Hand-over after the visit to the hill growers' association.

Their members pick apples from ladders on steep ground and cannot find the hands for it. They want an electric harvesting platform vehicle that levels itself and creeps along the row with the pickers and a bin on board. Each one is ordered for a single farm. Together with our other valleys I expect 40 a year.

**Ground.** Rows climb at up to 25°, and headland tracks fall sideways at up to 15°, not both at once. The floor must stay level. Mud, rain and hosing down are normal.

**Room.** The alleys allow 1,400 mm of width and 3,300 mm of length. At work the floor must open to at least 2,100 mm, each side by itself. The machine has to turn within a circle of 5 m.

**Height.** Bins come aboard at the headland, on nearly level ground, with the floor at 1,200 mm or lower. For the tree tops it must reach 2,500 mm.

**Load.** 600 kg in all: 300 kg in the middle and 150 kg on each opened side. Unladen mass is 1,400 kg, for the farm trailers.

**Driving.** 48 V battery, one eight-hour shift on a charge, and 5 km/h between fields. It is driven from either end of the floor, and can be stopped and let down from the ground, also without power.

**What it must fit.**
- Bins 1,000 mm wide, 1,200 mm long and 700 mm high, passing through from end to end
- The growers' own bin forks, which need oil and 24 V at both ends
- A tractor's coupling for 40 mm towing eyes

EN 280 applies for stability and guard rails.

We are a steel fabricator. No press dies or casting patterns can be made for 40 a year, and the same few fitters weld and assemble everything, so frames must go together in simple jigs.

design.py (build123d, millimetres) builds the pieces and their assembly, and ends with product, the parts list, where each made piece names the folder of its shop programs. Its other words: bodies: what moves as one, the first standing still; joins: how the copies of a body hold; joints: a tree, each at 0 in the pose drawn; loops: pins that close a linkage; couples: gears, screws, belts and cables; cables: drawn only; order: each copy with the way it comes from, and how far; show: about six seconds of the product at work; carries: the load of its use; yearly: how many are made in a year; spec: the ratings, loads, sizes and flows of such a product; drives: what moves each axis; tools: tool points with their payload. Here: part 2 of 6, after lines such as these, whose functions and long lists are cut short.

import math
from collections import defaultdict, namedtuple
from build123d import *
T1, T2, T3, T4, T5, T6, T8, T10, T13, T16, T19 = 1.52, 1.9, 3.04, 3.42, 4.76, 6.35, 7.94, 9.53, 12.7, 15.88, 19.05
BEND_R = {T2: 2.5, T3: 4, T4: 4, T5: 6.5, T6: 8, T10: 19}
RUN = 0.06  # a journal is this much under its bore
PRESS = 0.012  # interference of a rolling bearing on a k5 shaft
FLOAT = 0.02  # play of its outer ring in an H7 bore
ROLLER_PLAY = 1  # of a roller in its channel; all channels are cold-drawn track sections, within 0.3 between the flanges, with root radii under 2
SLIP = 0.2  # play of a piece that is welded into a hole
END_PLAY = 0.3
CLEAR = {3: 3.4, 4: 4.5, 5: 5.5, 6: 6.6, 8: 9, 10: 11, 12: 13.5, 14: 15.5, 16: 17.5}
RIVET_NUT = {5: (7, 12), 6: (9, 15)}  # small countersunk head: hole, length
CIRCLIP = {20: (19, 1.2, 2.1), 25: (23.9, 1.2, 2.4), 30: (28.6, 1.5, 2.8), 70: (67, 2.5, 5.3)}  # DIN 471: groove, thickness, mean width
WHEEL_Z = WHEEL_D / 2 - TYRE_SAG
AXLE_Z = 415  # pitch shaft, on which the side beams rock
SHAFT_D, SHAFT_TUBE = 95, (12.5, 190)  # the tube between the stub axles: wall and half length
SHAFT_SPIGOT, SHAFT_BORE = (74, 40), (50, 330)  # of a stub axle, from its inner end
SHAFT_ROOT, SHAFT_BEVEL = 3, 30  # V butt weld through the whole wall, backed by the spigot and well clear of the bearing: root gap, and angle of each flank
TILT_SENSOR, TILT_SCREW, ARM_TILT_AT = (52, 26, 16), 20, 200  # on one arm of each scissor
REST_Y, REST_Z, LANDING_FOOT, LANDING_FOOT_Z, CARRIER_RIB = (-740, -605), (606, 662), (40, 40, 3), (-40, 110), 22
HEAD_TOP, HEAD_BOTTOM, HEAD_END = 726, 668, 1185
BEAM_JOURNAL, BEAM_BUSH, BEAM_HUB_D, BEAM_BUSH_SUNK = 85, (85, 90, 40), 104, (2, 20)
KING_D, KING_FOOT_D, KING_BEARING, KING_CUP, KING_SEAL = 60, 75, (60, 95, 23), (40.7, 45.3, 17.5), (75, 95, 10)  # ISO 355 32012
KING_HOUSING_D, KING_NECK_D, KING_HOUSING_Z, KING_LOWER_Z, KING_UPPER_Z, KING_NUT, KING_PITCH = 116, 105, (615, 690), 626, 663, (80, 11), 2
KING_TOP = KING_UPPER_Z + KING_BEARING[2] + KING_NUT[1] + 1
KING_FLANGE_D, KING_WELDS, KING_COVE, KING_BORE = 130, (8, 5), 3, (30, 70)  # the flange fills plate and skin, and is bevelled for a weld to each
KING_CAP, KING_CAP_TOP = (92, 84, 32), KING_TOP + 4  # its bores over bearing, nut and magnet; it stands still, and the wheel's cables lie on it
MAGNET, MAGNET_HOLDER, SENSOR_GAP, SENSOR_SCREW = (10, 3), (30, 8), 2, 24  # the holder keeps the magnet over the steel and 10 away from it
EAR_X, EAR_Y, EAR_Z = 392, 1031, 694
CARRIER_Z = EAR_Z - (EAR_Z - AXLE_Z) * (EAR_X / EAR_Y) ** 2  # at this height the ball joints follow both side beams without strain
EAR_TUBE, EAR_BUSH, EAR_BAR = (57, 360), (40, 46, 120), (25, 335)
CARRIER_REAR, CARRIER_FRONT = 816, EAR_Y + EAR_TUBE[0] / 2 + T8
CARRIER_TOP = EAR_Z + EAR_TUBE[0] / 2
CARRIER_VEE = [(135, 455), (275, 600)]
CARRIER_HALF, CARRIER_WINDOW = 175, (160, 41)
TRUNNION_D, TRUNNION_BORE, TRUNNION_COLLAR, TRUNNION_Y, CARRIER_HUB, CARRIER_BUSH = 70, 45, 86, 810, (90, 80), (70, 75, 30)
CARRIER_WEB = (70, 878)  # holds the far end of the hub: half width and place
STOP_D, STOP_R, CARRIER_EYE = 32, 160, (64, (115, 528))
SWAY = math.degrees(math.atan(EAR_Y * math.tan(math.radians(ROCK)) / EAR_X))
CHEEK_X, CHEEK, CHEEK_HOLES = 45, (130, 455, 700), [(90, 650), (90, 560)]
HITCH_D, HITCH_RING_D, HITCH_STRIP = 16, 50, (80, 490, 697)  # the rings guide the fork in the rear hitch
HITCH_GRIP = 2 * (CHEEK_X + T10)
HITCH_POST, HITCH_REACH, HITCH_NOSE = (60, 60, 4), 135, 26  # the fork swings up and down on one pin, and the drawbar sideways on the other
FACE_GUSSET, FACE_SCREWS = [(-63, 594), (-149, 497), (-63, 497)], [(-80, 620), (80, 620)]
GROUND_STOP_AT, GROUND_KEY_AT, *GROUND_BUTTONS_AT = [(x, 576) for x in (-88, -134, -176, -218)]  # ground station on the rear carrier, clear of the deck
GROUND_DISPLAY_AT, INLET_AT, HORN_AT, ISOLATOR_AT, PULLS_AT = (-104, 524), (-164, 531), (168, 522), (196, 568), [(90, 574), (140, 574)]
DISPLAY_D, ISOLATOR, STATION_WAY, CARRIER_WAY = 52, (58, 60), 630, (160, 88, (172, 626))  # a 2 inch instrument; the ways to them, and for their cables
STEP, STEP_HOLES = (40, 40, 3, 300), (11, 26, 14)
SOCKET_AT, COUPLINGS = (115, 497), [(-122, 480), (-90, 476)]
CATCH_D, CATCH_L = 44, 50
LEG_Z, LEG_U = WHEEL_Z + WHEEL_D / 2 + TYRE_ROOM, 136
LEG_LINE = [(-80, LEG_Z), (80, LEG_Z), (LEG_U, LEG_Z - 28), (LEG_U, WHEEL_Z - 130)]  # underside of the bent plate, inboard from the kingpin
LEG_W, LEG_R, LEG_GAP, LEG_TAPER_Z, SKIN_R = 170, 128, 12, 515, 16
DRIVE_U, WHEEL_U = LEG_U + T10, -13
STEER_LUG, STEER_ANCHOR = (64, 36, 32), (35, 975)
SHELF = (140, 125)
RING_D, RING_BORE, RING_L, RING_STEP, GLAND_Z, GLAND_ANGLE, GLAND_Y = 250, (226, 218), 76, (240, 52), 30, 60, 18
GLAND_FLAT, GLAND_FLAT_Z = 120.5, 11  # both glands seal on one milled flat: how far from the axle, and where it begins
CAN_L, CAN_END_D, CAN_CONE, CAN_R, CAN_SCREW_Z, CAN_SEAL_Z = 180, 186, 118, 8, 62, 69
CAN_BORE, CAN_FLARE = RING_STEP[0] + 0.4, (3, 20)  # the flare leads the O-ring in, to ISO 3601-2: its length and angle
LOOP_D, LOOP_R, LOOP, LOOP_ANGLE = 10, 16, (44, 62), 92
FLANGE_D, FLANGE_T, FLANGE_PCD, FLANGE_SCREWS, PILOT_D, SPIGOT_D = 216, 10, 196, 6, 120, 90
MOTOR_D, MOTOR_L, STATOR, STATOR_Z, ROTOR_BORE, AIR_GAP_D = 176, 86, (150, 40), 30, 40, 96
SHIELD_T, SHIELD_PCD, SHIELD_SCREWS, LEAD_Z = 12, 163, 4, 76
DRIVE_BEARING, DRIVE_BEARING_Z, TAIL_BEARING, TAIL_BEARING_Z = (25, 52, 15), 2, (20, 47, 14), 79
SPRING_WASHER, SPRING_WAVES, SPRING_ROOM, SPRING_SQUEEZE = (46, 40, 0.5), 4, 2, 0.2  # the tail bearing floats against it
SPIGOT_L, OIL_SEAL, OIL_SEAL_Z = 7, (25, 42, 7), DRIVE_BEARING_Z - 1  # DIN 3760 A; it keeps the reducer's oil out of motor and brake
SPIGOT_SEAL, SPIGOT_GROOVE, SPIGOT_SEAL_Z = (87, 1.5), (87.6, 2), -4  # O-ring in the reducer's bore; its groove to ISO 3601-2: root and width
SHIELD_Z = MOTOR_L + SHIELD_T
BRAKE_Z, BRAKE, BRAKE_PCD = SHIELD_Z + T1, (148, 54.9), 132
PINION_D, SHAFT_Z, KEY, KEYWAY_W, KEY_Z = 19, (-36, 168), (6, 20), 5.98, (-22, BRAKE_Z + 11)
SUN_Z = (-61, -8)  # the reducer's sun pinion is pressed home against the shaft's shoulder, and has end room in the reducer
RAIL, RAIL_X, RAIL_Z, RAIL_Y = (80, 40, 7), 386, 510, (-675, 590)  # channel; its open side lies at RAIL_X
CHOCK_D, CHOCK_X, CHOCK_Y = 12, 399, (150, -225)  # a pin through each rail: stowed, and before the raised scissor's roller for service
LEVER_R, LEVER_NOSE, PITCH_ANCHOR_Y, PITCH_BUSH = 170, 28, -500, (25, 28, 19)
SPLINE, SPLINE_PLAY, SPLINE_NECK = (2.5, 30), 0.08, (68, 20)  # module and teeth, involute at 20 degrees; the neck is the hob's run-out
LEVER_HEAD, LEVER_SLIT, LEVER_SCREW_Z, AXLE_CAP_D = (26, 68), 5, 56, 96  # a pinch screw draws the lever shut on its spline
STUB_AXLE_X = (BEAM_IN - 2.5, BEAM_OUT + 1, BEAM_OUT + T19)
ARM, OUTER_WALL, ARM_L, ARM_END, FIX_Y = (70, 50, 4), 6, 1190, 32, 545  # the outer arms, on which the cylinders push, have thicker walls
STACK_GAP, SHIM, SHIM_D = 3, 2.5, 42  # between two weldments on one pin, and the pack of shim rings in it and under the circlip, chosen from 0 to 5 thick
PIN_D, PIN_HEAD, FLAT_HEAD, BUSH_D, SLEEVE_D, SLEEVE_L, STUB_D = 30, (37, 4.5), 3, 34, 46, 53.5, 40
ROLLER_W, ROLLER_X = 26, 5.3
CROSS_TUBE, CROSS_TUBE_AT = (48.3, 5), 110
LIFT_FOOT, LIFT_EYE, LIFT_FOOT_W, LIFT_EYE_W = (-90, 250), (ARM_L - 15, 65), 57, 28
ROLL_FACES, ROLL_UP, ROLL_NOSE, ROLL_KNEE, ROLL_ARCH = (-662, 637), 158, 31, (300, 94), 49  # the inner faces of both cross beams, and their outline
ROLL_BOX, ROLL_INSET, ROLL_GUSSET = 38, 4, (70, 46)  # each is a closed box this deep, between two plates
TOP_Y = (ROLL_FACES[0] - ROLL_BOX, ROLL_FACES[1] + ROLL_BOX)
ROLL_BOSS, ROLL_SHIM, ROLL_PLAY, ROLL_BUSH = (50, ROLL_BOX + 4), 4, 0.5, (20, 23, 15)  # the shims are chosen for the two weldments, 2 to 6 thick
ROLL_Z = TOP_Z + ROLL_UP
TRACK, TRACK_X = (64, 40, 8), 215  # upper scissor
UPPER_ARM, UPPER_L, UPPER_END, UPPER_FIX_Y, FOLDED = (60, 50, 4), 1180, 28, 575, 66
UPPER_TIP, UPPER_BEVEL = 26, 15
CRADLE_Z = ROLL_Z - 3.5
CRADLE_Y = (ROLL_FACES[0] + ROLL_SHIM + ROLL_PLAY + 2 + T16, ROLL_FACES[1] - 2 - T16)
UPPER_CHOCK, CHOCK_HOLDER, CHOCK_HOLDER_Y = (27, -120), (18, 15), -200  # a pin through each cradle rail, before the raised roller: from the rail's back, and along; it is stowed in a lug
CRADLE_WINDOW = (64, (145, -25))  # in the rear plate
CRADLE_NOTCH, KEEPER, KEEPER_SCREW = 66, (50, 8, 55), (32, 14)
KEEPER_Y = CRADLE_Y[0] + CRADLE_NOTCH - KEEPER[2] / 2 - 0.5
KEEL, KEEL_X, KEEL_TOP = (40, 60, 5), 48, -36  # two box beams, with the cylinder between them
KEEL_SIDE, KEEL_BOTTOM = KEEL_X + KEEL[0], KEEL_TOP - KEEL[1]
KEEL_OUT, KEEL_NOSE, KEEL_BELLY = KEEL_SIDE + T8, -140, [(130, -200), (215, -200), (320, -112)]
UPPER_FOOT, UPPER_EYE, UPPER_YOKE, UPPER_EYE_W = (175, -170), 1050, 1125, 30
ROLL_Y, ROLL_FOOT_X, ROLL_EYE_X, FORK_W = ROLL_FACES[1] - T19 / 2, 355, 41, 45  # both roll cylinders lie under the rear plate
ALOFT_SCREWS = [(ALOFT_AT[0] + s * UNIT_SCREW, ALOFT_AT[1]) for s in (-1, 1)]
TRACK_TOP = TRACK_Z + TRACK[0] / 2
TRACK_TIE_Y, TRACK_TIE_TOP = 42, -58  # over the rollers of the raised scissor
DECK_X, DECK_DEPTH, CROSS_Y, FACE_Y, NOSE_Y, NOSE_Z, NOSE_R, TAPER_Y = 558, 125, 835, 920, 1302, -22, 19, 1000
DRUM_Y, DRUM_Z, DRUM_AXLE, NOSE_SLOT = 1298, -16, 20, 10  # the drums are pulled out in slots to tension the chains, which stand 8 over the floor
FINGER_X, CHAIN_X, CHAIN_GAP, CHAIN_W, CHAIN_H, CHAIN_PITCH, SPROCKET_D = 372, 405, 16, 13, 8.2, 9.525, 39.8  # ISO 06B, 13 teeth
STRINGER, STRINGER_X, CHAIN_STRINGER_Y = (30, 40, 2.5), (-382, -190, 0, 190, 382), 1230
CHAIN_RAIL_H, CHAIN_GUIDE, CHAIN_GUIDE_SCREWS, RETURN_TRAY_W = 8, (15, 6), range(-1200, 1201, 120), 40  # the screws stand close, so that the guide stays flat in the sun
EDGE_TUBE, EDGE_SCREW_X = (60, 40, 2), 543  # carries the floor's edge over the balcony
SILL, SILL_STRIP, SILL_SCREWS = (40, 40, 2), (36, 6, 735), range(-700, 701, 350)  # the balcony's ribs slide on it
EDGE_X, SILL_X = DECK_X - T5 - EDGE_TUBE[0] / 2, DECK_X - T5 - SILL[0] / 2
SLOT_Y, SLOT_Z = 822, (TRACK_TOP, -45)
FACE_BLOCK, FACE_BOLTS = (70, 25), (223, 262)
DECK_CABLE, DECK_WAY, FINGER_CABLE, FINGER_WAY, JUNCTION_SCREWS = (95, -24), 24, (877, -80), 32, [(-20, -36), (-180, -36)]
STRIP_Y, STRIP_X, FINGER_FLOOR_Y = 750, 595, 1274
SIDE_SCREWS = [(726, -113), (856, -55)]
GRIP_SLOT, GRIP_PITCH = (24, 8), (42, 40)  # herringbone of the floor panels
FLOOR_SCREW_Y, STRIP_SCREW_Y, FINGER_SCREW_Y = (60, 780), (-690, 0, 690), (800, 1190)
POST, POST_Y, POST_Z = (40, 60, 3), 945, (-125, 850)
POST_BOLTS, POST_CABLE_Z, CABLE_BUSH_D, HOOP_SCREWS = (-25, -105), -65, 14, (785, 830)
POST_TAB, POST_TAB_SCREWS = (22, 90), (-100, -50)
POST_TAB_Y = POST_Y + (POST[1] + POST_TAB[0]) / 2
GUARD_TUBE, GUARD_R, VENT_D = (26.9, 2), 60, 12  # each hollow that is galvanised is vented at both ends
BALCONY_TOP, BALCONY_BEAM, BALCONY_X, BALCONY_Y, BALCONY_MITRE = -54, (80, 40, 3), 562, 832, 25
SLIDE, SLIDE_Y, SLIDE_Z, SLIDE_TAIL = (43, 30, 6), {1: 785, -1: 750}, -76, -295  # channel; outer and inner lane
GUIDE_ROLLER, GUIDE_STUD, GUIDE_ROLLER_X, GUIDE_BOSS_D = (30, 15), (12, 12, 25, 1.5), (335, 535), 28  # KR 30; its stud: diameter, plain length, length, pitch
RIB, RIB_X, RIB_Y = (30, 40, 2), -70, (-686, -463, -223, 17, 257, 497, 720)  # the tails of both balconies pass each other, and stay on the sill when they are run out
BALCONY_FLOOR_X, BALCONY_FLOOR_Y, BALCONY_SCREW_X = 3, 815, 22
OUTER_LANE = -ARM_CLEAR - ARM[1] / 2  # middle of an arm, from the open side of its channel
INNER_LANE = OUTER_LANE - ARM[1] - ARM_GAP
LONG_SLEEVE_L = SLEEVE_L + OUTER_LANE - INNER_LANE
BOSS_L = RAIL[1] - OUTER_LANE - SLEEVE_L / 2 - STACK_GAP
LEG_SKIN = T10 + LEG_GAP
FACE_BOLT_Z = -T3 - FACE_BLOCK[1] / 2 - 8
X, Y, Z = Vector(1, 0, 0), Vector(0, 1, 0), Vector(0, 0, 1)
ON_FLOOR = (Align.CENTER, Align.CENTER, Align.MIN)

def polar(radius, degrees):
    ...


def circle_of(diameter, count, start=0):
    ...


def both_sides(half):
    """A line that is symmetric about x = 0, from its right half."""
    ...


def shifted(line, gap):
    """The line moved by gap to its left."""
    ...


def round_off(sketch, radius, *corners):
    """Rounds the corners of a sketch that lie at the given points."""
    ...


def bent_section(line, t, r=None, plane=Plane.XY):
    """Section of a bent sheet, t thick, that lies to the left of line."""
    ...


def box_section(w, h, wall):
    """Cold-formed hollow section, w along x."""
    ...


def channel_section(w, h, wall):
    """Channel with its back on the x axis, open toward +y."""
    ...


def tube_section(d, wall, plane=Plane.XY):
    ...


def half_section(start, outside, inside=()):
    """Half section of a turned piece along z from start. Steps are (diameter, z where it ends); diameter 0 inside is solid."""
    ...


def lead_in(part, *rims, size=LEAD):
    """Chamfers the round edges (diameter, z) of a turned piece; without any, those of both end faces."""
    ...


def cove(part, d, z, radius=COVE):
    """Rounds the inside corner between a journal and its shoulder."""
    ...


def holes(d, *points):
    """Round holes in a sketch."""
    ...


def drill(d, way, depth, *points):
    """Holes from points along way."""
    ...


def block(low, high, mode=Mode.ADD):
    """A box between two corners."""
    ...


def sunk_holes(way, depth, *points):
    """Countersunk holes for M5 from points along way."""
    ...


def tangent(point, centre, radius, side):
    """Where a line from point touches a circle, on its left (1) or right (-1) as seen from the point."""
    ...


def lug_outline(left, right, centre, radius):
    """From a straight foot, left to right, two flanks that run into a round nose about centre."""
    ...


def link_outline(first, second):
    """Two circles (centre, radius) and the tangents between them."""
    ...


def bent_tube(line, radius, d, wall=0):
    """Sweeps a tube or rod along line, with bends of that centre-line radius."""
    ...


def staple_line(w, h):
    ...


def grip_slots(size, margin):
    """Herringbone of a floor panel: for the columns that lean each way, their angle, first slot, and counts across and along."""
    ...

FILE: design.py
# ---------------------------------------------------------------- Axle carriers
def carrier_face(ground_station):
    (x, r), (tip, z) = CARRIER_WINDOW, CARRIER_VEE[1]
    with BuildPart() as plate:
        with BuildSketch():
            Polygon(*both_sides([*CARRIER_VEE, (x, z), (x, z + 2 * r), (CARRIER_HALF, z + 2 * r), (CARRIER_HALF, CARRIER_TOP)]), align=None)
            holes(2 * r, *both_sides([(x, z + r)]))  # the steering cylinders look out here
            holes(16, *COUPLINGS)
            holes(25, SOCKET_AT)
            holes(10, *FACE_SCREWS)
            if ground_station:
                holes(22.3, GROUND_STOP_AT, GROUND_KEY_AT, *GROUND_BUTTONS_AT, HORN_AT)  # 22 mm buttons, IEC 60947-5-1
                holes(DISPLAY_D + 0.5, GROUND_DISPLAY_AT)
                holes(40, INLET_AT, ISOLATOR_AT)
                holes(16, *PULLS_AT)
        extrude(amount=T8)
    return plate.part


def make_carrier_front():
    return carrier_face(ground_station=False)


def make_station_plate():
    """The face of the rear carrier."""
    return carrier_face(ground_station=True)


def make_carrier_web():
    with BuildPart() as web:
        with BuildSketch():
            Polygon(*both_sides([(CARRIER_WEB[0], CARRIER_VEE[0][1] + T3), (CARRIER_WEB[0], CARRIER_TOP)]), align=None)
            holes(CARRIER_HUB[0] + SLIP, (0, CARRIER_Z))
            with Locations((0, CARRIER_TOP)):
                Rectangle(T13 + SLIP, CARRIER_RIB, mode=Mode.SUBTRACT)
        extrude(amount=T5)
    return web.part


def make_carrier_rib():
    """Under the top plate, where the top frame may land; it is halved into the web."""
    low = CARRIER_TOP - CARRIER_RIB
    with BuildPart() as rib:
        with BuildSketch():
            with Locations((CARRIER_REAR + T8, low)):
                Rectangle(EAR_Y - EAR_TUBE[0] / 3 - CARRIER_REAR - T8, CARRIER_RIB, align=Align.MIN)
            holes(EAR_TUBE[0] + SLIP, (EAR_Y, EAR_Z))
            with Locations((CARRIER_WEB[1] + T5 / 2, low)):
                Rectangle(T5 + SLIP, CARRIER_RIB, mode=Mode.SUBTRACT)
        extrude(amount=T13)
    return rib.part


def make_face_gusset():
    with BuildPart() as gusset:
        with BuildSketch() as outline:
            Polygon(*FACE_GUSSET, align=None)
            round_off(outline, 3, *FACE_GUSSET)
        extrude(amount=T3)
    return gusset.part


def make_carrier_rear():
    free = SWAY + 0.1
    with BuildPart() as plate:
        with BuildSketch():
            Polygon(*both_sides([*CARRIER_VEE, (335, EAR_Z), (CARRIER_HALF, CARRIER_TOP)]), align=None)
            holes(CARRIER_HUB[0] + SLIP, (0, CARRIER_Z))
            with Locations(*both_sides([CARRIER_WAY[2]])):
                SlotOverall(*CARRIER_WAY[:2], mode=Mode.SUBTRACT)
            holes(CARRIER_EYE[0], *both_sides([CARRIER_EYE[1]]))
            with BuildLine(mode=Mode.PRIVATE) as swing:
                CenterArc((0, CARRIER_Z), STOP_R, -90 - free + 0.2, 2 * free - 0.4)
            SlotArc(swing.edge(), STOP_D + 1, mode=Mode.SUBTRACT)
        extrude(amount=T8)
    return plate.part


def make_carrier_belly():
    with BuildPart() as belly:
        (x0, z0), (x1, z1) = CARRIER_VEE
        line = both_sides([(x0, z0), (x1 - 0.08 * (x1 - x0), z1 - 0.08 * (z1 - z0))])
        extrude(bent_section(line, T3, plane=Plane.XZ.offset(-CARRIER_REAR - T8)), CARRIER_FRONT - CARRIER_REAR - 2 * T8, dir=Y)
        drill(16, Z, T3, (0, CARRIER_REAR + 35, z0))  # drain
    return belly.part


def make_carrier_top():
    with BuildPart() as plate:
        with BuildSketch():
            with Locations((0, (CARRIER_FRONT + CARRIER_REAR) / 2)):
                Rectangle(2 * CARRIER_HALF, CARRIER_FRONT - CARRIER_REAR)
            holes(46, *both_sides([STEER_ANCHOR]))  # a socket reaches the cylinders' bolts through these
        extrude(amount=T4)
    return plate.part


def make_carrier_shelf():
    with BuildPart() as shelf:
        with BuildSketch() as outline:
            back = CARRIER_FRONT - T8 - SHELF[1]
            Polygon(*both_sides([(SHELF[0] / 2, back), (SHELF[0] / 2, CARRIER_FRONT - T8)]), align=None)
            round_off(outline, 25, *both_sides([(SHELF[0] / 2, back)]))
            holes(16, *both_sides([STEER_ANCHOR]))
        extrude(amount=T16)
    return shelf.part


def make_carrier_hub():
    d, length = CARRIER_HUB
    with BuildPart() as hub:
        revolve(half_section(0, [(d, length)], [(CARRIER_BUSH[1], length)]), Axis.Z)
        lead_in(hub)
    return hub.part


def make_ear_tube():
    (d, length), (_, seat, deep) = EAR_TUBE, EAR_BUSH
    with BuildPart() as tube:
        revolve(half_section(-length / 2, [(d, length / 2)], [(seat, deep - length / 2), (43, length / 2 - deep), (seat, length / 2)]), Axis.Z)
        lead_in(tube)
    return tube.part


def make_ear_bar():
    low, high = EAR_BAR
    with BuildPart() as bar:
        revolve(half_section(low, [(EAR_BUSH[0] - RUN, high)], [(0, high - 48), (24, high)]), Axis.Z)
        lead_in(bar, (EAR_BUSH[0] - RUN, low), (EAR_BUSH[0] - RUN, high), size=2)
    return bar.part


def make_hitch_cheek():
    reach, low, high = CHEEK
    with BuildPart() as cheek:
        with BuildSketch() as outline:
            Polygon((0, low), (reach, low), (reach, high), (0, high), align=None)
            round_off(outline, 65, (reach, low))
            round_off(outline, 45, (reach, high))
            holes(CLEAR[HITCH_D], *CHEEK_HOLES)
        extrude(amount=T10)
    return cheek.part


def make_hitch_ring():
    with BuildPart() as ring:
        with BuildSketch():
            Circle(HITCH_RING_D / 2)
            holes(CLEAR[HITCH_D], (0, 0))
        extrude(amount=T13)
    return ring.part


def make_hitch_post():
    w, h, wall = HITCH_POST
    with BuildPart() as post:
        extrude(box_section(w, h, wall), HITCH_GRIP / 2 - T8, both=True)
        drill(CLEAR[HITCH_D], X, w, (-w / 2, 0, 0))
    return post.part


def make_hitch_jaw():
    w, h, _ = HITCH_POST
    with BuildPart() as jaw:
        with BuildSketch():
            Rectangle(w, h)
            lug_outline((-w / 2, h / 2), (w / 2, h / 2), (0, HITCH_REACH), HITCH_NOSE)
            holes(CLEAR[HITCH_D], (0, HITCH_REACH))
            holes(VENT_D, (0, 0))
        extrude(amount=T8)
    return jaw.part


def make_hitch_strip():
    w, low, high = HITCH_STRIP
    with BuildPart() as strip:
        with BuildSketch():
            with Locations((0, (low + high) / 2)):
                RectangleRounded(w, high - low, 4)
        extrude(amount=T5)
    return strip.part


def make_hitch_catch():
    with BuildPart() as catch:
        Cylinder(CATCH_D / 2, CATCH_L, align=ON_FLOOR)
        lead_in(catch, size=3)
    return catch.part


def make_step():
    (w, h, wall, length), (count, pitch, d) = STEP, STEP_HOLES
    with BuildPart() as step:
        extrude(box_section(w, h, wall), length / 2, both=True)
        drill(d, -Y, wall, *[(0, h / 2, (k - (count - 1) / 2) * pitch) for k in range(count)])
    return step.part


# ---------------------------------------------------------------- Wheel legs and drives
def make_leg_plate():
    half = LEG_W / 2
    with BuildPart() as plate:
        extrude(bent_section(LEG_LINE, T10, plane=Plane.XZ), LEG_R, both=True)
        with BuildSketch(Plane.YZ.offset(LEG_LINE[0][0])):
            lug_outline((-half, LEG_TAPER_Z), (half, LEG_TAPER_Z), (0, WHEEL_Z), LEG_R)
            Polygon(*both_sides([(half, LEG_TAPER_Z), (half, HEAD_BOTTOM)]), align=None)
        extrude(amount=RING_D, mode=Mode.INTERSECT)
        drill(KING_FLANGE_D + SLIP, Z, T10, (0, 0, LEG_Z))
        drill(PILOT_D + SLIP, -X, T10, (DRIVE_U, 0, WHEEL_Z))
        drill(CLEAR[10], -X, T10, *[(DRIVE_U, y, WHEEL_Z + z) for y, z in circle_of(FLANGE_PCD, FLANGE_SCREWS)])
    return plate.part


def make_leg_skin():
    line = shifted([*LEG_LINE[:3], (LEG_LINE[3][0], WHEEL_Z)], LEG_SKIN)
    with BuildPart() as skin:
        extrude(bent_section(line, T6, SKIN_R, Plane.XZ), LEG_W / 2, both=True)
        drill(KING_FLANGE_D + SLIP, Z, T6, (0, 0, LEG_Z + LEG_SKIN))
        drill(RING_D + SLIP, X, RING_L, (DRIVE_U, 0, WHEEL_Z))
    return skin.part


def make_leg_rib():
    line = [*LEG_LINE[:3], (LEG_LINE[3][0], WHEEL_Z + 99)]
    near, far = shifted(line, T10), shifted(line, LEG_SKIN)
    with BuildPart() as rib:
        with BuildSketch() as outline:
            Polygon(*near, *far[::-1], align=None)
            round_off(outline, BEND_R[T10] + T10, *near[1:3])
            round_off(outline, SKIN_R, *far[1:3])
        extrude(amount=T6)
    return rib.part


def make_kingpin():
    nut, (seat, deep), flange = KING_UPPER_Z + KING_BEARING[2], MAGNET_HOLDER, LEG_Z + LEG_SKIN + T6
    with BuildPart() as kingpin:  # thread M60 x 2 for a KM12 nut; the magnet's holder sits in the top
        revolve(half_section(LEG_Z, [(KING_FLANGE_D, flange), (KING_FOOT_D, KING_LOWER_Z), (KING_D, nut - 5), (KING_D - 1.5 * KING_PITCH, nut - 1), (KING_D, KING_TOP)],
                             [(0, KING_TOP - deep), (seat, KING_TOP)]), Axis.Z)
        for z, bevel in zip((LEG_Z, flange), KING_WELDS):
            lead_in(kingpin, (KING_FLANGE_D, z), size=bevel)
        lead_in(kingpin, (KING_FOOT_D, KING_LOWER_Z), (KING_D, KING_TOP), size=1)
        cove(kingpin, KING_FOOT_D, flange, KING_COVE)
        cove(kingpin, KING_D, KING_LOWER_Z)
        drill(KING_BORE[0], Z, KING_BORE[1], (0, 0, LEG_Z))
    return kingpin.part


def make_kingpin_cap():
    """Pressed into the housing, down to the upper cup."""
    d, foot, (bearing, nut, magnet) = KING_BEARING[1] + 0.05, KING_UPPER_Z + KING_CUP[2], KING_CAP
    with BuildPart() as cap:
        revolve(half_section(foot, [(d, KING_CAP_TOP)], [(bearing, KING_UPPER_Z + KING_BEARING[2] + 1), (nut, KING_TOP + 1), (magnet, KING_CAP_TOP)]), Axis.Z)
        lead_in(cap, (d, foot), size=0.5)
        lead_in(cap, (d, KING_CAP_TOP), size=3)
    return cap.part


def make_magnet_holder():
    (d, deep), (seat, high) = MAGNET_HOLDER, MAGNET
    with BuildPart() as holder:
        revolve(half_section(-deep, [(d - RUN, high)], [(0, 0), (seat, high)]), Axis.Z)
        lead_in(holder, (d - RUN, -deep), (d - RUN, high))
    return holder.part


def make_steering_lug():
    length, w, h = STEER_LUG
    with BuildPart() as lug:
        Box(w, h, length)
        drill(16, Y, h, (0, -h / 2, 0))
    return lug.part


def make_motor_ring():
    step, shoulder = RING_STEP
    with BuildPart() as ring:
        revolve(half_section(0, [(RING_D, shoulder), (step, CAN_SEAL_Z - 2), (step - 4.4, CAN_SEAL_Z + 2), (step, RING_L)], [(RING_BORE[0], shoulder - 4), (RING_BORE[1], RING_L)]), Axis.Z)
        lead_in(ring, (step, RING_L), (RING_D, shoulder))
        block((GLAND_FLAT, -RING_D / 2, GLAND_FLAT_Z), (RING_D, RING_D / 2, shoulder), Mode.SUBTRACT)
        drill(25, -X, 16, *[(GLAND_FLAT, s * GLAND_Y, GLAND_Z) for s in (-1, 1)])  # cable glands M25 x 1.5
        for x, y in circle_of(2, 4, 45):  # blind, so that no water passes the seal
            drill(5, (-x, -y, 0), 8.7, (x * step / 2, y * step / 2, CAN_SCREW_Z))
    return ring.part


def make_lashing_loop():
    with BuildPart() as loop:
        bent_tube(staple_line(*LOOP), LOOP_R, LOOP_D)
    return loop.part


def can_line():
    """Inside of the can, from the middle of its closed end; z runs toward the rim."""
    r, rim, (flare, angle) = CAN_BORE / 2, CAN_L - RING_STEP[1] - 0.5, CAN_FLARE
    return [(0, 0), (CAN_END_D / 2, 0), (r, CAN_L - CAN_CONE), (r, rim - flare), (r + flare * math.tan(math.radians(angle)), rim)]

def make_motor_can():
    """Its flared mouth leads the O-ring in; the rim and the inner edges of the screw holes are deburred, and the ring goes in greased."""
    r = CAN_BORE / 2 + T1
    with BuildPart() as can:
        revolve(bent_section(can_line()[::-1], T1, CAN_R, Plane.XZ), Axis.Z)
        for x, y in circle_of(2, 4, 45):
            drill(CLEAR[5], (-x, -y, 0), 4, (x * r, y * r, CAN_L - CAN_SCREW_Z))
    return can.part


def make_motor_housing():
    bore, seat, width = STATOR[0], DRIVE_BEARING[1] + FLOAT, DRIVE_BEARING[2]
    spigot, (root, groove), (_, seal, deep) = SPIGOT_D - RUN, SPIGOT_GROOVE, OIL_SEAL
    with BuildPart() as housing:
        revolve(half_section(-SPIGOT_L, [(spigot, SPIGOT_SEAL_Z - groove / 2), (root, SPIGOT_SEAL_Z + groove / 2), (spigot, 0), (FLANGE_D, FLANGE_T), (MOTOR_D, MOTOR_L)],
                             [(seal - 4, OIL_SEAL_Z - deep), (seal, DRIVE_BEARING_Z), (seat, DRIVE_BEARING_Z + width), (bore - 5, STATOR_Z), (bore, MOTOR_L)]), Axis.Z)
        lead_in(housing, (spigot, -SPIGOT_L), (seal, DRIVE_BEARING_Z), (bore, MOTOR_L), (seat, DRIVE_BEARING_Z + width), (MOTOR_D, MOTOR_L))
        drill(CLEAR[10], Z, FLANGE_T, *circle_of(FLANGE_PCD, FLANGE_SCREWS))
        drill(6, -Z, 20, *[(x, y, MOTOR_L) for x, y in circle_of(SHIELD_PCD, SHIELD_SCREWS, 45)])
        drill(12, -Y, 20, (0, MOTOR_D / 2, LEAD_Z))  # leads
    return housing.part


def make_end_shield():
    seat, width = TAIL_BEARING[1] + FLOAT, TAIL_BEARING[2] + SPRING_ROOM
    with BuildPart() as shield:
        revolve(half_section(TAIL_BEARING_Z, [(62, MOTOR_L - 3), (STATOR[0] - RUN, MOTOR_L), (MOTOR_D, SHIELD_Z)], [(seat, TAIL_BEARING_Z + width), (39, SHIELD_Z)]), Axis.Z)
        lead_in(shield, (seat, TAIL_BEARING_Z), (STATOR[0] - RUN, MOTOR_L - 3), (MOTOR_D, SHIELD_Z), size=0.5)
        drill(CLEAR[6], -Z, SHIELD_T, *[(x, y, SHIELD_Z) for x, y in circle_of(SHIELD_PCD, SHIELD_SCREWS, 45)])
        drill(6, -Z, SHIELD_T + 3, *[(x, y, SHIELD_Z) for x, y in circle_of(BRAKE_PCD, 3, 90)])
    return shield.part


def make_friction_plate():
    """Gives the brake's disc a steel face on the aluminium shield."""
    with BuildPart() as plate:
        with BuildSketch():
            Circle(BRAKE[0] / 2)
            holes(60, (0, 0))
            holes(CLEAR[6], *circle_of(BRAKE_PCD, 3, 90))
        extrude(amount=T1)
    return plate.part


def make_rotor_shaft(stock=0):
    """The journal of drive bearing and oil seal is plunge-ground; stock is what the lathe leaves on its diameter."""
    (low, high), (b, length), first = SHAFT_Z, KEY, DRIVE_BEARING_Z + DRIVE_BEARING[2]
    pinion, front, tail, free = *(d + PRESS for d in (PINION_D, DRIVE_BEARING[0] + stock, TAIL_BEARING[0])), TAIL_BEARING[0] - RUN
    with BuildPart() as shaft:
        revolve(half_section(low, [(pinion, SUN_Z[1]), (front, first), (31, STATOR_Z - 6), (48, STATOR_Z), (ROTOR_BORE - 0.03, STATOR_Z + STATOR[1] + 2),
                                   (26, TAIL_BEARING_Z), (tail, TAIL_BEARING_Z + TAIL_BEARING[2]), (free, high)]), Axis.Z)
        lead_in(shaft, (pinion, low), (front, SUN_Z[1]), (ROTOR_BORE - 0.03, STATOR_Z + STATOR[1] + 2), (free, high), size=0.5)
        for d, z in zip((PINION_D, TAIL_BEARING[0]), KEY_Z):  # keyways DIN 6885, P9
            with BuildSketch(Plane.YZ.offset(d / 2 - 3.5)):
                with Locations((0, z)):
                    SlotOverall(length, KEYWAY_W, rotation=90)
            extrude(amount=b, mode=Mode.SUBTRACT)
    return shaft.part


# ---------------------------------------------------------------- Pitch frame
def weld_flank(z, back):
    """What is turned off for one flank of the shaft's butt weld, from its root at z back along the shaft (1 or -1)."""
    root, rim = SHAFT_SPIGOT[0] / 2 + 1.5, SHAFT_D / 2
    with BuildSketch(Plane.XZ) as flank:
        Polygon((root, z), (rim, z), (rim, z + back * (rim - root) * math.tan(math.radians(SHAFT_BEVEL))), align=None)
    return flank.sketch


def make_shaft_tube():
    (wall, half), (seat, spigot) = SHAFT_TUBE, SHAFT_SPIGOT
    floor = half + SHAFT_ROOT - spigot
    with BuildPart() as tube:  # both ends are bored and faced, so that the stub axles stand in line; their spigots bottom and leave the root gap
        revolve(half_section(-half, [(SHAFT_D, half)], [(seat, -floor), (SHAFT_D - 2 * wall, floor), (seat, half)]), Axis.Z)
        for end in (-1, 1):
            revolve(weld_flank(end * half, -end), Axis.Z, mode=Mode.SUBTRACT)
        lead_in(tube, (seat, -half), (seat, half), size=0.5)
    return tube.part


def spline_section(root, tip, play):
    """Involute teeth between two radii, thinner than their gaps by play."""
    (module, teeth), pressure = SPLINE, math.radians(20)
    pitch = module * teeth / 2

    def half_tooth(r):
        roll = math.acos(pitch * math.cos(pressure) / r)
        return math.degrees((math.pi * module / 2 - play) / (2 * pitch) + math.tan(pressure) - pressure - math.tan(roll) + roll)
    flank = [(r, half_tooth(r)) for r in (pitch - 0.8 * module, pitch, pitch + 0.9 * module)]
    flank = [(root, flank[0][1]), *flank, (tip, half_tooth(tip))]
    with BuildSketch() as section:
        with BuildLine():
            for middle in range(0, 360, 360 // teeth):
                rising, falling, following = ([polar(r, at + s * angle) for r, angle in flank] for at, s in ((middle, -1), (middle, 1), (middle + 360 / teeth, -1)))
                ThreePointArc(*rising[1:4])
                Polyline(*rising[3:], *falling[:2:-1])
                ThreePointArc(*falling[3:0:-1])
                Polyline(*falling[1::-1], *following[:2])
        make_face()
    return section.sketch


def stub_axle_blank():
    (spigot, seat), (bore, deep), (neck, run_out), (module, teeth) = SHAFT_SPIGOT, SHAFT_BORE, SPLINE_NECK, SPLINE
    (shoulder, spline, end), start, journal, tip = STUB_AXLE_X, SHAFT_TUBE[1] + SHAFT_ROOT - seat, BEAM_JOURNAL - RUN, module * (teeth + 2)
    with BuildPart() as axle:
        revolve(half_section(start, [(spigot - RUN, start + seat), (SHAFT_D, shoulder), (journal, spline - run_out), (neck, spline), (tip, end)]), Axis.Z)
        revolve(weld_flank(start + seat, 1), Axis.Z, mode=Mode.SUBTRACT)
        lead_in(axle, (spigot - RUN, start), (journal, spline - run_out), (tip, end))
        cove(axle, journal, shoulder)
        drill(bore, Z, deep, (0, 0, start))
        drill(16, -Z, 36, (0, 0, end))
    return axle.part


def make_stub_axle():
    (module, teeth), (_, spline, end) = SPLINE, STUB_AXLE_X
    with BuildPart() as axle:
        add(stub_axle_blank())
        with BuildSketch(Plane.XY.offset(spline)):
            Circle(SHAFT_D / 2)
            add(spline_section(module * (teeth / 2 - 1.25), module * (teeth / 2 + 1.1), SPLINE_PLAY), mode=Mode.SUBTRACT)
        extrude(amount=end - spline, mode=Mode.SUBTRACT)
    return axle.part


def lift_rail(span, section, pivot):
    """A channel along z in which a scissor's rollers run, with the hole for its fixed pivot."""
    with BuildPart() as rail:
        with BuildSketch(Plane.XY.offset(span[0])):
            add(channel_section(*section))
        extrude(amount=span[1] - span[0])
        drill(SLEEVE_D, Y, section[2], (0, 0, pivot))
    return rail.part


def make_lower_rail():
    with BuildPart() as rail:
        add(lift_rail(RAIL_Y, RAIL, FIX_Y))
        drill(CHOCK_D, X, RAIL[0], *[(-RAIL[0] / 2, RAIL_X + RAIL[1] - CHOCK_X, y) for y in CHOCK_Y])
    return rail.part


def make_rail_saddle():
    top = RAIL_Z - RAIL[0] / 2 - AXLE_Z
    with BuildPart() as saddle:
        with BuildSketch() as outline:
            Polygon(*both_sides([(50, -62), (260, top - 14), (260, top)]), align=None)
            round_off(outline, 60, (-50, -62), (50, -62))
            holes(SHAFT_D + SLIP, (0, 0))
        extrude(amount=T13)
    return saddle.part


def make_hanger():
    foot = (LIFT_FOOT[0], LIFT_FOOT[1] - AXLE_Z)
    with BuildPart() as hanger:
        with BuildSketch():
            link_outline(((0, 0), 54), (foot, 28))
            holes(SHAFT_D + SLIP, (0, 0))
            holes(25, foot)
        extrude(amount=T13)
    return hanger.part


def pitch_lever_blank():
    (half, top), (module, teeth) = LEVER_HEAD, SPLINE
    with BuildPart() as lever:
        with BuildSketch():
            link_outline(((0, 0), 54), ((0, -LEVER_R), LEVER_NOSE))
            Rectangle(2 * half, top, align=(Align.CENTER, Align.MIN))
            holes(module * (teeth - 2), (0, 0))
            holes(PITCH_BUSH[1], (0, -LEVER_R))
        extrude(amount=T19)
    return lever.part


def lever_spline():
    module, teeth = SPLINE
    return spline_section(module * (teeth / 2 - 0.85), module * (teeth / 2 + 1.2), 0)


def make_pitch_lever():
    half, top = LEVER_HEAD
    with BuildPart() as lever:
        add(pitch_lever_blank())
        extrude(lever_spline(), T19, dir=Z, mode=Mode.SUBTRACT)
        block((-LEVER_SLIT / 2, 0, 0), (LEVER_SLIT / 2, top, T19), Mode.SUBTRACT)
        drill(CLEAR[10], X, half, (-half, LEVER_SCREW_Z, T19 / 2))
        drill(10, -X, half, (half, LEVER_SCREW_Z, T19 / 2))
    return lever.part


def make_axle_cap():
    with BuildPart() as cap:
        with BuildSketch():
            Circle(AXLE_CAP_D / 2)
            holes(CLEAR[16], (0, 0))
        extrude(amount=T6)
    return cap.part


# ---------------------------------------------------------------- Scissors
def scissor_arm(section, length, end, bevel=0, tip=None, sensor=True):
    """Box arm along z, from its fixed pivot over the middle pivot to its roller; the pins lie along x."""
    h, w, wall = section
    with BuildPart() as arm:
        with BuildSketch(Plane.XY.offset(-end)):
            add(box_section(w, h, wall))
        extrude(amount=length + end + h)
        split(bisect_by=Plane(origin=Z * (length + (tip or end)), z_dir=Z + Y * math.tan(math.radians(bevel))), keep=Keep.BOTTOM)
        drill(SLEEVE_D, X, w, (-w / 2, 0, 0), (-w / 2, 0, length / 2))
        drill(STUB_D, X, w, (-w / 2, 0, length))
        if sensor:
            drill(4, X, wall, *[(-w / 2, 0, ARM_TILT_AT + z * TILT_SCREW) for z in (-1, 1)])
    return arm.part


def make_outer_arm():
    return scissor_arm((*ARM[:2], OUTER_WALL), ARM_L, ARM_END, sensor=False)


def make_inner_arm():
    return scissor_arm(ARM, ARM_L, ARM_END)


def make_upper_arm():
    """The bevelled end passes under the balconies' cylinders."""
    return scissor_arm(UPPER_ARM, UPPER_L, UPPER_END, UPPER_BEVEL, UPPER_TIP)


def sleeve(length):
    with BuildPart() as tube:
        revolve(half_section(0, [(SLEEVE_D - SLIP, length)], [(BUSH_D, length)]), Axis.Z)
        lead_in(tube)
    return tube.part


def make_short_sleeve():
    return sleeve(SLEEVE_L)


def make_long_sleeve():
    return sleeve(LONG_SLEEVE_L)


def roller_stub(lane):
    """Welded through an arm; z = 0 is the open side of the channel."""
    with BuildPart() as stub:
        revolve(half_section(lane - ARM[1] / 2, [(STUB_D - SLIP, ROLLER_X - SHIM - END_PLAY), (PIN_D - RUN, ROLLER_X + ROLLER_W - 1)]), Axis.Z)
        lead_in(stub)
    return stub.part


def make_short_stub():
    return roller_stub(OUTER_LANE)


def make_long_stub():
    return roller_stub(INNER_LANE)


def roller(channel):
    """It fills its channel, but for the play; the wide chamfer clears the channel's root."""
    d, width = channel[0] - 2 * channel[2] - ROLLER_PLAY, ROLLER_W + TRACK[2] - channel[2]
    with BuildPart() as wheel:
        revolve(half_section(0, [(d, width)], [(BUSH_D, width)]), Axis.Z)
        lead_in(wheel, (d, 0), (BUSH_D, 0), (BUSH_D, width))
        lead_in(wheel, (d, width), size=2)
    return wheel.part


def make_lower_roller():
    return roller(RAIL)


def make_upper_roller():
    return roller(TRACK)


def make_pivot_boss():
    """Welded into a channel's back, flush outside; the pin's head is sunk in it."""
    with BuildPart() as boss:
        revolve(half_section(0, [(SLEEVE_D - SLIP, BOSS_L)], [(PIN_HEAD[0] + 1, PIN_HEAD[1] + 0.5), (PIN_D, BOSS_L)]), Axis.Z)
        lead_in(boss, size=0.5)
    return boss.part


def pin(d, grip, head=PIN_HEAD[1]):
    """Headed pin with a DIN 471 groove; the head bears on z = 0 and the shank points to -z."""
    groove, thick, _ = CIRCLIP[d]
    clip = -grip - END_PLAY
    with BuildPart() as shank:
        revolve(half_section(clip - thick - 3.1, [(d - RUN, clip - thick - 0.1), (groove, clip), (d - RUN, 0), (d + PIN_HEAD[0] - PIN_D, head)]), Axis.Z)
        lead_in(shank)
    return shank.part


PINS = {  # diameter and grip
    "Short pivot pin": (PIN_D, BOSS_L - PIN_HEAD[1] - 0.5 + STACK_GAP + SLEEVE_L + SHIM),
    "Long pivot pin": (PIN_D, BOSS_L - PIN_HEAD[1] - 0.5 + STACK_GAP + LONG_SLEEVE_L + SHIM),
    "Middle pin": (PIN_D, LONG_SLEEVE_L + SHIM),
    "Keel pivot pin": (PIN_D, TRACK_X + TRACK[1] - PIN_HEAD[1] - 0.5 - KEEL_SIDE + SHIM),
    "Roll pin": (PIN_D, ROLL_BOSS[1] + ROLL_SHIM + 2 + ROLL_PLAY + 2 + T16),  # long enough for the thickest shims
    "Upper foot pin": (PIN_D, 2 * KEEL_OUT + SHIM),
    "Upper eye pin": (PIN_D, UPPER_EYE_W + 1 + 2 * T13),
    "Lift foot pin": (25, LIFT_FOOT_W + 1 + 2 * T13),
    "Lift eye pin": (25, LIFT_EYE_W + 1 + 2 * T8),
    "Pitch pin": (PITCH_BUSH[0], FORK_W),
    "Cylinder pin": (ROLL_BUSH[0], FORK_W),
}


def make_short_pivot_pin():
    return pin(*PINS["Short pivot pin"])


def make_long_pivot_pin():
    return pin(*PINS["Long pivot pin"])


def make_middle_pin():
    return pin(*PINS["Middle pin"], FLAT_HEAD)


def make_keel_pivot_pin():
    return pin(*PINS["Keel pivot pin"])


def make_roll_pin():
    return pin(*PINS["Roll pin"])


def make_upper_foot_pin():
    return pin(*PINS["Upper foot pin"])


def make_upper_eye_pin():
    return pin(*PINS["Upper eye pin"])


def make_lift_foot_pin():
    return pin(*PINS["Lift foot pin"])


def make_lift_eye_pin():
    return pin(*PINS["Lift eye pin"])


def make_pitch_pin():
    return pin(*PINS["Pitch pin"])


def make_cylinder_pin():
    return pin(*PINS["Cylinder pin"])


def cross_tube(half):
    with BuildPart() as tube:
        extrude(tube_section(*CROSS_TUBE), half, both=True)
        drill(8, -Y, CROSS_TUBE[1] + 1, (0, CROSS_TUBE[0] / 2, 0))  # vent
    return tube.part


def make_front_cross_tube():
    return cross_tube(RAIL_X + OUTER_LANE - ARM[1] / 2)


def make_rear_cross_tube():
    return cross_tube(RAIL_X + INNER_LANE - ARM[1] / 2)


def make_upper_cross_tube():
    return cross_tube(TRACK_X + INNER_LANE - ARM[1] / 2)


def make_lift_lug():
    drop = LIFT_EYE[1] - ARM[0] / 2
    with BuildPart() as lug:
        with BuildSketch():
            lug_outline((-45, drop), (40, drop), (0, 0), 24)
            holes(25, (0, 0))
        extrude(amount=T8)
    return lug.part


def make_upper_yoke():
    h, w, wall = UPPER_ARM
    with BuildPart() as yoke:
        extrude(box_section(h, h, wall + 2), TRACK_X + INNER_LANE - w / 2, both=True)
        drill(8, -Y, wall + 2, (0, h / 2, 0))  # vent
    return yoke.part


def make_upper_lug():
    foot = UPPER_YOKE - UPPER_ARM[0] / 2 - UPPER_EYE
    with BuildPart() as lug:
        with BuildSketch():
            lug_outline((foot, -21), (foot, 21), (0, 0), 28)
            holes(PIN_D, (0, 0))
        extrude(amount=T13)
    return lug.part


# ---------------------------------------------------------------- Top frame and cradle
def make_top_channel():
    return lift_rail(TOP_Y, RAIL, FIX_Y)


def roll_rim():
    """The upper edge of a roll plate, from its nose down to the right channel."""
    edge = RAIL_X + RAIL[1]
    return [tangent(ROLL_KNEE, (0, ROLL_UP), ROLL_NOSE, -1), ROLL_KNEE, (edge, ROLL_KNEE[1] - 4), (edge, RAIL[0] / 2)]


def make_roll_plate():
    with BuildPart() as plate:
        with BuildSketch():
            Polygon(*both_sides([(RAIL_X - 10, ROLL_ARCH), (RAIL_X, RAIL[0] / 2), *roll_rim()[:0:-1]]), align=None)
            lug_outline(*both_sides([ROLL_KNEE]), (0, ROLL_UP), ROLL_NOSE)
            holes(ROLL_BOSS[0] + SLIP, (0, ROLL_UP))
        extrude(amount=T5)
    return plate.part


def make_roll_cap():
    """Closes the box between two roll plates, from the boss down to a channel."""
    nose, *rest = shifted(roll_rim(), -ROLL_INSET - T4)
    clear = math.sqrt((ROLL_BOSS[0] / 2) ** 2 - (ROLL_NOSE - ROLL_INSET - T4) ** 2)
    start = Vector(nose) + (Vector(rest[0]) - Vector(nose)).normalized() * clear
    with BuildPart() as cap:
        extrude(bent_section([tuple(start)[:2], *rest], T4), ROLL_BOX / 2 - T5, both=True)
    return cap.part


def make_roll_belly():
    with BuildPart() as belly:
        with BuildSketch():
            Rectangle(2 * (RAIL_X + RAIL[1] - ROLL_INSET - T4), ROLL_BOX - 2 * T5)
            holes(8, *both_sides([(ROLL_KNEE[0], 0)]))  # drains
        extrude(amount=T4)
    return belly.part


def make_roll_gusset():
    """Stands over a top channel's web, against the inner roll plate."""
    reach, high = ROLL_GUSSET
    with BuildPart() as gusset:
        with BuildSketch():
            Polygon((0, 0), (reach, 0), (reach, 6), (6, high), (0, high), align=None)
        extrude(amount=T6)
    return gusset.part


def make_landing_foot():
    """Hangs behind the rear roll beam, lower than the roll cylinders."""
    low, high = LANDING_FOOT_Z
    with BuildPart() as foot:
        extrude(box_section(*LANDING_FOOT), high - low)
    return foot.part


def make_roll_boss():
    """Welded through two roll plates, flush inside; a screw locks the pin in it."""
    d, length = ROLL_BOSS
    with BuildPart() as boss:
        revolve(half_section(0, [(d, length)], [(PIN_D, length)]), Axis.Z)
        lead_in(boss, size=0.5)
        drill(8, -Y, d / 2, (0, d / 2, ROLL_BOX / 2))
    return boss.part


def make_roll_lug():
    """Stands in a top channel and on the rear plate; the origin is the foot of a roll cylinder, and x points outward."""
    half, mouth, web, top = RAIL[0] / 2 - RAIL[2] - 0.5, RAIL_X - 1 - ROLL_FOOT_X, RAIL_X + RAIL[1] - RAIL[2] - ROLL_FOOT_X, 84
    with BuildPart() as lug:
        with BuildSketch():
            Polygon((mouth, -half), (web, -half), (web, half), (mouth, half), (mouth, top), (-mouth, top), align=None)
            lug_outline((-mouth, top), (mouth, -half), (0, 0), 21)
            holes(ROLL_BUSH[1], (0, 0))
        extrude(amount=T19)
    return lug.part


def cradle_plate(lever):
    edge, top, heel = TRACK_X + TRACK[1], CRADLE_Z + TRACK[0] / 2 - ROLL_Z, (KEEL_OUT + 4, KEEL_BOTTOM - 4)
    tongue = [(ROLL_EYE_X + 22, -ROLL_UP - 22), (ROLL_EYE_X + 22, heel[1])] if lever else []
    with BuildPart() as plate:
        with BuildSketch() as outline:
            Polygon(*both_sides([*tongue, heel, (edge, top - TRACK[0]), (edge, top)]), align=None)
            holes(BUSH_D, (0, 0))
            if lever:
                round_off(outline, 22, *both_sides(tongue))
                holes(CRADLE_WINDOW[0], *both_sides([CRADLE_WINDOW[1]]))
                holes(ROLL_BUSH[1], *both_sides([(ROLL_EYE_X, -ROLL_UP)]))
        extrude(amount=T16)
    return plate.part


def make_cradle_end():
    return cradle_plate(lever=False)


def make_cradle_lever():
    """The rear end of the cradle, with the tongue on which the roll cylinders work."""
    return cradle_plate(lever=True)


def make_left_cradle_rail():
    """The upper flange is cut back at the front, where the roller is dropped in."""
    w, h, wall = TRACK
    with BuildPart() as rail:
        add(lift_rail(CRADLE_Y, TRACK, UPPER_FIX_Y))
        block((w / 2 - wall, 0, CRADLE_Y[0]), (w / 2, h, CRADLE_Y[0] + CRADLE_NOTCH), Mode.SUBTRACT)
        drill(6, Y, wall, *[(w / 2 - KEEPER_SCREW[0], 0, KEEPER_Y + y * KEEPER_SCREW[1]) for y in (-1, 1)])
        drill(CHOCK_D, X, w, (-w / 2, *UPPER_CHOCK))
    return rail.part


def make_right_cradle_rail():
    with BuildPart() as rail:
        add(make_left_cradle_rail())
        mirror(about=Plane.YZ, mode=Mode.REPLACE)
    return rail.part


def make_chock_holder():
    reach, nose = CHOCK_HOLDER
    with BuildPart() as holder:
        with BuildSketch():
            lug_outline((0, -nose - 5), (0, nose + 5), (reach, 0), nose)
            holes(CLEAR[CHOCK_D], (reach, 0))
        extrude(amount=T10)
    return holder.part


def make_roller_keeper():
    """An angle that closes the cut-back flange again."""
    leg, wall, length = KEEPER
    with BuildPart() as keeper:
        with BuildSketch():
            Polygon((0, 0), (leg, 0), (leg, wall), (wall, wall), (wall, leg), (0, leg), align=None)
        extrude(amount=length / 2, both=True)
        drill(CLEAR[6], X, wall, *[(0, KEEPER_SCREW[0], z * KEEPER_SCREW[1]) for z in (-1, 1)])
    return keeper.part


def make_keel_beam():
    w, h, wall = KEEL
    with BuildPart() as beam:
        extrude(box_section(w, h, wall), CRADLE_Y[1] - CRADLE_Y[0])
        drill(8, Y, wall, (0, -h / 2, 30))  # drain
    return beam.part


def make_keel_plate():
    """Takes the upper cylinder's push at its foot, and the arm's pull at its pivot, in one plane."""
    rear, top, pivot = CRADLE_Y[1], KEEL_TOP - 10, (UPPER_FIX_Y, CRADLE_Z - ROLL_Z)
    with BuildPart() as plate:
        with BuildSketch() as outline:
            Polygon((KEEL_NOSE, top), (KEEL_NOSE, KEEL_BOTTOM + 10), *KEEL_BELLY, (rear, KEEL_BOTTOM), (rear, top), align=None)
            round_off(outline, 40, *KEEL_BELLY)
            lug_outline((pivot[0] - 70, top), (rear, top), pivot, 28)
            holes(PIN_D, UPPER_FOOT, pivot)
            holes(6, *ALOFT_SCREWS)
        extrude(amount=T8)
    return plate.part


# ---------------------------------------------------------------- Deck
def make_deck_track():
    return lift_rail((-CROSS_Y - T10, CROSS_Y + T10), TRACK, UPPER_FIX_Y)


def make_track_tie():
    """Keeps the tracks from twisting under the rollers; it stands between two ribs of the balconies."""
    with BuildPart() as tie:
        with BuildSketch():
            Polygon(*both_sides([(TRACK_X - 8, TRACK_TOP + 8), (TRACK_X, TRACK_TOP), (TRACK_X + TRACK[1], TRACK_TOP), (TRACK_X + TRACK[1], TRACK_TIE_TOP)]), align=None)
        extrude(amount=T10)
    return tie.part


def finger_outline(root):
    """A tapered finger from y = root to its round nose."""
    nose, knee = (NOSE_Y, NOSE_Z), (TAPER_Y, -DECK_DEPTH)
    with BuildSketch() as finger:
        with BuildLine():
            low, high = tangent(knee, nose, NOSE_R, -1), (NOSE_Y, NOSE_Z + NOSE_R)
            Polyline(high, (root, -T3), (root, -DECK_DEPTH), knee, low)
            ThreePointArc(low, (NOSE_Y + NOSE_R, NOSE_Z), high)
        make_face()
        with Locations((NOSE_Y, DRUM_Z)):
            SlotCenterToCenter(NOSE_SLOT, CLEAR[10], mode=Mode.SUBTRACT)
    return finger.sketch


def make_deck_side():
    with BuildPart() as side:
        with BuildSketch():
            add(finger_outline(0))
            holes(CLEAR[10], *[(POST_Y, z) for z in POST_BOLTS])
            holes(CABLE_BUSH_D, (POST_Y, POST_CABLE_Z))
            holes(6, *SIDE_SCREWS, *[(POST_TAB_Y, z) for z in POST_TAB_SCREWS])
            mirror(about=Plane.YZ)
            with Locations((0, sum(SLOT_Z) / 2)):  # the balcony slides through here
                RectangleRounded(2 * SLOT_Y, SLOT_Z[1] - SLOT_Z[0], 3, mode=Mode.SUBTRACT)
        extrude(amount=T5)
    return side.part


def make_finger_plate():
    with BuildPart() as plate:
        with BuildSketch():
            add(finger_outline(CROSS_Y + T10))
            holes(FINGER_WAY, FINGER_CABLE)
        extrude(amount=T5)
    return plate.part


def make_finger_bottom():
    with BuildPart() as plate:
        with BuildSketch():
            Rectangle(DECK_X - FINGER_X - 2 * T5, 250, align=(Align.CENTER, Align.MIN))
        extrude(amount=T2)
    return plate.part


def make_deck_cross():
    edge, track = DECK_X - T5, TRACK_TOP
    chain, stringer = CHAIN_X - CHAIN_GAP / 2, CHAIN_X + CHAIN_GAP / 2
    under, beside = -T3 - STRINGER[1], stringer + STRINGER[0]
    with BuildPart() as plate:
        with BuildSketch():
            Polygon(*both_sides([(TRACK_X - 8, track + 6), (TRACK_X - 2, track), (TRACK_X + TRACK[1], track), (TRACK_X + TRACK[1], -DECK_DEPTH), (edge, -DECK_DEPTH), (edge, -T3),
                                 (beside + SLIP, -T3), (beside + SLIP, under), (chain, under), (chain, -T3)]), align=None)
            holes(DECK_WAY, DECK_CABLE, (-DECK_CABLE[0], DECK_CABLE[1]))
            holes(6, *JUNCTION_SCREWS)
        extrude(amount=T10)
    return plate.part


def stringer(half, screws):
    w, h, wall = STRINGER
    with BuildPart() as tube:
        extrude(box_section(w, h, wall), half, both=True)
        drill(RIVET_NUT[5][0], -Y, wall, *[(0, h / 2, z) for z in screws])
    return tube.part


def make_stringer():
    return stringer(CROSS_Y, [s * y for y in FLOOR_SCREW_Y for s in (-1, 1)])


def make_chain_stringer():
    return stringer(CHAIN_STRINGER_Y, [*STRIP_SCREW_Y, *[s * y for y in FINGER_SCREW_Y for s in (-1, 1)]])


def make_chain_rail():
    with BuildPart() as rail:
        Box(CHAIN_GAP, CHAIN_RAIL_H, 2 * CHAIN_STRINGER_Y)
        drill(5, -Y, CHAIN_RAIL_H, *[(0, CHAIN_RAIL_H / 2, z) for z in CHAIN_GUIDE_SCREWS])
    return rail.part


def wear_strip(w, t, half, screws):
    with BuildPart() as strip:
        Box(w, t, 2 * half)
        sunk_holes(-Y, t, *[(0, t / 2, z) for z in screws])
    return strip.part


def make_chain_guide():
    """The loaded chain slides on it without oil."""
    return wear_strip(*CHAIN_GUIDE, CHAIN_STRINGER_Y, CHAIN_GUIDE_SCREWS)


def make_sill_strip():
    return wear_strip(*SILL_STRIP, SILL_SCREWS)


def make_return_tray():
    """Keeps the chain's lower run off the balcony's floor."""
    with BuildPart() as tray:
        with BuildSketch():
            Rectangle(RETURN_TRAY_W, 2 * CROSS_Y)
        extrude(amount=T1)
    return tray.part


def make_edge_tube():
    w, h, wall = EDGE_TUBE
    with BuildPart() as tube:
        extrude(box_section(w, h, wall), CROSS_Y, both=True)
        drill(RIVET_NUT[5][0], -Y, wall, *[(EDGE_X - EDGE_SCREW_X, h / 2, z) for z in STRIP_SCREW_Y])
    return tube.part


def make_sill():
    w, h, wall = SILL
    with BuildPart() as tube:
        extrude(box_section(w, h, wall), CROSS_Y, both=True)
        drill(RIVET_NUT[5][0], -Y, wall, *[(0, h / 2, z) for z in SILL_SCREWS])
        drill(CLEAR[8], X, wall, *[(-w / 2, SIDE_SCREWS[0][1] - SLOT_Z[0] + h / 2, s * SIDE_SCREWS[0][0]) for s in (-1, 1)])  # room for the tips of two screws
    return tube.part


def make_face_block():
    w, h = FACE_BLOCK
    length, reach = FACE_Y - T3 - CROSS_Y - T10, (FACE_BOLTS[1] - FACE_BOLTS[0]) / 2
    with BuildPart() as bar:
        Box(w, h, length, align=ON_FLOOR)
        drill(8, -Z, 24, (-reach, 0, length), (reach, 0, length))
    return bar.part


def make_face_plate():
    with BuildPart() as plate:
        with BuildSketch():
            Polygon(*both_sides([(FINGER_X - 0.5, -DECK_DEPTH), (FINGER_X - 0.5, -T3)]), align=None)
            holes(CLEAR[8], *both_sides([(x, FACE_BOLT_Z) for x in FACE_BOLTS]))
        extrude(amount=T3)
    return plate.part


def make_post_doubler():
    with BuildPart() as plate:
        with BuildSketch():
            with Locations((0, sum(POST_BOLTS) / 2)):
                RectangleRounded(POST[1], POST_BOLTS[0] - POST_BOLTS[1] + 32, 6)
            holes(10, *[(0, z) for z in POST_BOLTS])
            holes(CABLE_BUSH_D, (0, POST_CABLE_Z))
        extrude(amount=T10)
    return plate.part

def guide_boss_length(lane):
    return CROSS_Y - SLIDE_Y[lane] - SLIDE[2] - 0.5 - GUIDE_ROLLER[1]


def guide_boss(lane):
    """Reamed for the plain part of a cam follower's stud, and tapped M12 x 1.5 behind that."""
    length = guide_boss_length(lane)
    with BuildPart() as boss:
        Cylinder(GUIDE_BOSS_D / 2, length, align=ON_FLOOR)
        lead_in(boss)
        drill(GUIDE_STUD[0], -Z, GUIDE_STUD[2] + 7, (0, 0, length))
    return boss.part


def make_short_guide_boss():
    return guide_boss(1)


def make_long_guide_boss():
    return guide_boss(-1)


def make_balcony_cylinder_lug():
    with BuildPart() as lug:
        with BuildSketch():
            lug_outline((-22, TRACK_TOP), (22, TRACK_TOP), (0, SLIDE_Z), 17)
            holes(CLEAR[10], (0, SLIDE_Z))
        extrude(amount=T10)
    return lug.part


FLOOR_EDGE = CHAIN_X - CHAIN_GAP / 2
STRIP_EDGE = CHAIN_X + CHAIN_GAP / 2
PANELS = {  # size, margins of the grip slots (left, front, right, rear), and screw holes
    "Middle floor": ((2 * FLOOR_EDGE, FACE_Y - 0.5), (48, 30, 48, 30), [(FLOOR_EDGE + s * STRINGER_X[-1], y - 0.5) for s in (-1, 1) for y in FLOOR_SCREW_Y]),
    "Side floor": ((STRIP_X - STRIP_EDGE, 2 * STRIP_Y), (48, 30, 52, 30), [(x, STRIP_Y + y) for x in (STRINGER[0] / 2, EDGE_SCREW_X - STRIP_EDGE) for y in STRIP_SCREW_Y]),
    "Finger floor": ((DECK_X - STRIP_EDGE, FINGER_FLOOR_Y - STRIP_Y - 1), (48, 25, 20, 25), [(STRINGER[0] / 2, y - STRIP_Y - 1) for y in FINGER_SCREW_Y]),
    "Balcony floor": ((BALCONY_X - BALCONY_FLOOR_X, 2 * BALCONY_FLOOR_Y), (48, 30, 48, 30),
                      [(x, BALCONY_FLOOR_Y + y) for x in (BALCONY_SCREW_X, BALCONY_X - BALCONY_FLOOR_X - BALCONY_SCREW_X) for y in RIB_Y[::2]]),
}


def floor_panel(size, margin, screws):
    with BuildPart() as panel:
        with BuildSketch(mode=Mode.PRIVATE) as blank:
            Rectangle(*size, align=Align.MIN)
            holes(CLEAR[5], *screws)
        with BuildSketch(mode=Mode.PRIVATE) as slot:
            SlotOverall(*GRIP_SLOT)
        slots = [slot.wire().moved(Pos(first) * spot * Rot(0, 0, angle)) for angle, first, counts in grip_slots(size, margin)
                 for spot in GridLocations(2 * GRIP_PITCH[0], GRIP_PITCH[1], *counts, align=Align.MIN)]
        extrude(Face(blank.face().outer_wire(), [*blank.face().inner_wires(), *slots]), T3, dir=Z)
    return panel.part


def make_middle_floor():
    return floor_panel(*PANELS["Middle floor"])


def make_side_floor():
    return floor_panel(*PANELS["Side floor"])


def make_finger_floor():
    return floor_panel(*PANELS["Finger floor"])


def make_balcony_floor():
    return floor_panel(*PANELS["Balcony floor"])
